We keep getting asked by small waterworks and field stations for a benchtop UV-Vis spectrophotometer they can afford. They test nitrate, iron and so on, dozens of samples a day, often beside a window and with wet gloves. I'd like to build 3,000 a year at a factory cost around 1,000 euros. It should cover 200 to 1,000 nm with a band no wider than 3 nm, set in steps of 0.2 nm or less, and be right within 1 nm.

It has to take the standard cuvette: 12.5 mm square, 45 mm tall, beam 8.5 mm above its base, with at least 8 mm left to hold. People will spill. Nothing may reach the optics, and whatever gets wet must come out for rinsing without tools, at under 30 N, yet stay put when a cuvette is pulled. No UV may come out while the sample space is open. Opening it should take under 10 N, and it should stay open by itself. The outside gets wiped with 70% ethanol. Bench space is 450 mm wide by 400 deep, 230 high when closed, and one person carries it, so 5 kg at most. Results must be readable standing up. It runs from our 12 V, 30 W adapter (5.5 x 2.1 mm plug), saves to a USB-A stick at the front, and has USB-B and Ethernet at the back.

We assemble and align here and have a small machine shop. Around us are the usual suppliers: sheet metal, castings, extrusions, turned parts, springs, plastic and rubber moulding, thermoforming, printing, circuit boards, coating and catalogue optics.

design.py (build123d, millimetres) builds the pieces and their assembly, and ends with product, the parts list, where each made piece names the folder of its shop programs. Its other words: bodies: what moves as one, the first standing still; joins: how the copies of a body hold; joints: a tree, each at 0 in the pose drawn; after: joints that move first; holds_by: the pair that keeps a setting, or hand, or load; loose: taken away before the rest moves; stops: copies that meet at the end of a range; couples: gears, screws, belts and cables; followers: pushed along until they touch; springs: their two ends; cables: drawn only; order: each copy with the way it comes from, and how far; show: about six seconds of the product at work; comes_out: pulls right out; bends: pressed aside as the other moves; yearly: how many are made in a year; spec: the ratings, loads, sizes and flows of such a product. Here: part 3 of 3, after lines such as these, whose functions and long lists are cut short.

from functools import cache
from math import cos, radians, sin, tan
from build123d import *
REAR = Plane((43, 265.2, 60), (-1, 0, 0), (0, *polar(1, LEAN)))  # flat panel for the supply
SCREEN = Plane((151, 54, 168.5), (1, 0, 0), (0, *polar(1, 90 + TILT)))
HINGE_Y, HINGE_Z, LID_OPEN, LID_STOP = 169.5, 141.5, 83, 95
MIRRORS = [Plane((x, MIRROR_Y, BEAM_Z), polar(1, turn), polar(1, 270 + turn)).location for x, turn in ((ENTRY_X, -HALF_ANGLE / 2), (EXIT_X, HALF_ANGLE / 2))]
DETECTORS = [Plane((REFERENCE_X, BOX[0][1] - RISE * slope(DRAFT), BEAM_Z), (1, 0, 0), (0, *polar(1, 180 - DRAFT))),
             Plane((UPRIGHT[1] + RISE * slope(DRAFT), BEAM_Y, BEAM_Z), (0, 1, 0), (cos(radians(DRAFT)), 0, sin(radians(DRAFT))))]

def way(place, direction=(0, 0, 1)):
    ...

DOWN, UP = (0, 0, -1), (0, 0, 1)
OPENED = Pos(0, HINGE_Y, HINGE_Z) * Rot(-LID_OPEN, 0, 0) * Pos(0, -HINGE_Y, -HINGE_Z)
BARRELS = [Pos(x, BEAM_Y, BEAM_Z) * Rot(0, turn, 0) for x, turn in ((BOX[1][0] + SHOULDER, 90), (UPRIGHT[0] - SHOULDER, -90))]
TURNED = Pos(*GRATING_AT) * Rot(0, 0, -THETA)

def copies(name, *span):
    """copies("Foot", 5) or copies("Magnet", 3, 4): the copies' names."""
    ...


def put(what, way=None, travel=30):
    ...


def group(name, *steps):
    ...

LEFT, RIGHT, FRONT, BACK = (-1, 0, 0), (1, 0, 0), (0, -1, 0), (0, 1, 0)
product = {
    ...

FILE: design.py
    "order": [
        group("drive", put("Drive frame-1"), put("Home switch-1", DOWN), put(copies("Switch screw", 2), RIGHT, 10), put(copies("Switch nut", 2), LEFT, 6), put("Slider-1", DOWN, 50), put("Guide rod-1", LEFT, 62),
              put(["Grating motor-1", "Lead screw-1"], RIGHT, 58), put(copies("Motor screw, thread lock", 4), LEFT, 7)),
        group("arm", put("Sine arm-1"), put("Arm pin-1", DOWN), put("Spring post-1", UP)),
        group("disc", put("Filter disc-1"), put(copies("Order filter", 3), BACK)),
        group("filter", put("Filter bracket-1"), put(["Filter motor-1", "Filter motor shaft-1"], FRONT), put(copies("Filter motor screw", 2), FRONT), put("@disc", BACK)),
        *[group(f"barrel {k + 1}", put(f"Lens barrel-{k + 1}"), put(lens, way(BARRELS[k]))) for k, lens in enumerate(["Sample lens-1", "Detector lens-1"])],
        *[group(f"detector {k + 1}", put(f"Detector board-{k + 1}"), put(f"Photodiode-{k + 1}", -plane.z_dir), put(f"Shield can-{k + 1}", plane.z_dir)) for k, plane in enumerate(DETECTORS)],
        *[group(f"mirror {k + 1}", put(f"Mirror plate-{k + 1}"), put(f"Concave mirror-{k + 1}", way(place))) for k, place in enumerate(MIRRORS)],
        *[group(f"slit {k}", put(f"Slit tube-{k}"), put(f"Slit-{k}", FRONT)) for k in (1, 2)],
        group("lamp", put("Flash lamp-1"), put("Lamp seal-1", LEFT)),
        group("cover", put("Optics cover-1"), put("Light seal-1", DOWN)),
        group("bench", put("Chassis-1"), put(["Bearing outer ring-1", "Bearing inner ring-1"], UP, 50), put(["Bearing outer ring-2", "Bearing inner ring-2"], DOWN), put("Grating shaft-1", UP, 80),
              put("Wave washer-1", DOWN), put("@arm", DOWN), put("Set screw, thread lock-4", way(TURNED, FRONT), 10), put("Spring post-2", DOWN), put("@drive", [[0, 8, 0], [0, 0, -50]]), put(copies("Frame screw", 3), DOWN, 9),
              put("Return spring-1", DOWN, 45), put("Relay lens-1", [[0, -10, 0], [0, 0, 30]]), put("@barrel 1", RIGHT), put("@barrel 2", LEFT),
              *[put(f"@slit {k}", [[0, 12, 0], [0, 0, 30]]) for k in (1, 2)], put("Source mirror-1", FRONT), put(copies("Set screw, thread lock", 3), UP, 15), put(copies("Mirror spring", 2), UP),
              *[step for k, place in enumerate(MIRRORS) for step in (put(f"@mirror {k + 1}", UP), put(copies("Aiming screw, thread lock", 3 * k + 1, 3 * k + 3), way(place, DOWN), 15))],
              put(copies("Optic mount", 2), UP, 45), put(copies("Mount screw", 4), UP, 45), put(["Beam splitter-1", "Grating-1"], UP), put("@filter", UP, 50), put(copies("Bracket screw", 2), UP, 50), put("Grommet-1", UP),
              *[step for k, plane in enumerate(DETECTORS) for step in (put(f"@detector {k + 1}", plane.z_dir), put(copies("Detector screw", 2 * k + 1, 2 * k + 2), plane.z_dir))],
              put("@lamp", [[12, 0, 0], [0, 0, 40]]), put(copies("Lamp screw", 4), DOWN), put("@cover", UP), put(copies("Cover screw", 6), UP), put(copies("Isolator", 3), DOWN)),
        group("board", put("Control board-1"), put("USB socket-1", UP)),
        group("shell", put("Shell-1"), put("Trim-1", (-0.5, -0.87, 0)), put("Striker-1", UP), put(copies("Magnet", 4), DOWN), *[put(f"Beam window-{k}", [[x, 0, 0], [0, 0, 35]]) for k, x in ((1, -3), (2, 3))],
              put(["Supply jack-1", "Power switch-1", "USB-B coupler-1", "Ethernet coupler-1"], REAR.z_dir), put("Jack nut-1", -REAR.z_dir, 15)),
        group("lid", put("Lid-1"), put("Plug-1", way(OPENED, FRONT), 10), put("Grip-1", way(OPENED)), put(["Magnetic catch-1", "Magnet-15"], way(OPENED, DOWN)), put(["Grip screw-1", "Catch screw-1"], way(OPENED, DOWN), 80)),
        group("top", put("Top-1"), put("Touchscreen-1", SCREEN.z_dir), put("Lid switch-1", DOWN), *[put([f"Hinge body-{k}", f"Hinge shaft-{k}"], [[x, 0, 0], [0, 0, -50]]) for k, x in ((1, -24), (2, 24))],
              put("@lid", way(OPENED)), put(copies("Hinge screw", 2), way(OPENED, DOWN))),
        group("tray", put("Tray-1"), put(copies("Magnet", 5, 11), DOWN)),
        group("holder", put("Holder base-1"), put(copies("Magnet", 12, 14), DOWN), put("Cell holder-1", UP), put("Leaf spring-1", LEFT), put("Leaf screw-1", LEFT)),
        put("Base-1"), put(copies("Foot", 5), DOWN), put(copies("Cable clip", 5), UP), put("@board", [[0, 8, 0], [0, 0, 110]]), put(copies("Board screw", 4), UP), put("@bench", UP, 110), put(copies("Isolator screw", 3), DOWN, 60),
        put("@shell", UP, 90), put("@top", UP, 50), put(copies("Housing screw", 8), DOWN, 130), put("@tray", UP, 75), put("@holder", UP, 70), put("Cuvette-1", UP, 45)],
    "show": [{"move": {"cuvette": 42}, "seconds": 0.8}, {"move": {"cuvette": 0}, "seconds": 0.8}, {"move": {"lid": -LID_OPEN}, "seconds": 1.2}, {"light": True, "seconds": 0.3},
             {"move": {"scan": 17 * 360, "filter": -144}, "seconds": 1.7, "steady": True}, {"light": False, "seconds": 0.1}, {"move": {"lid": 0}, "seconds": 1.2}],
}
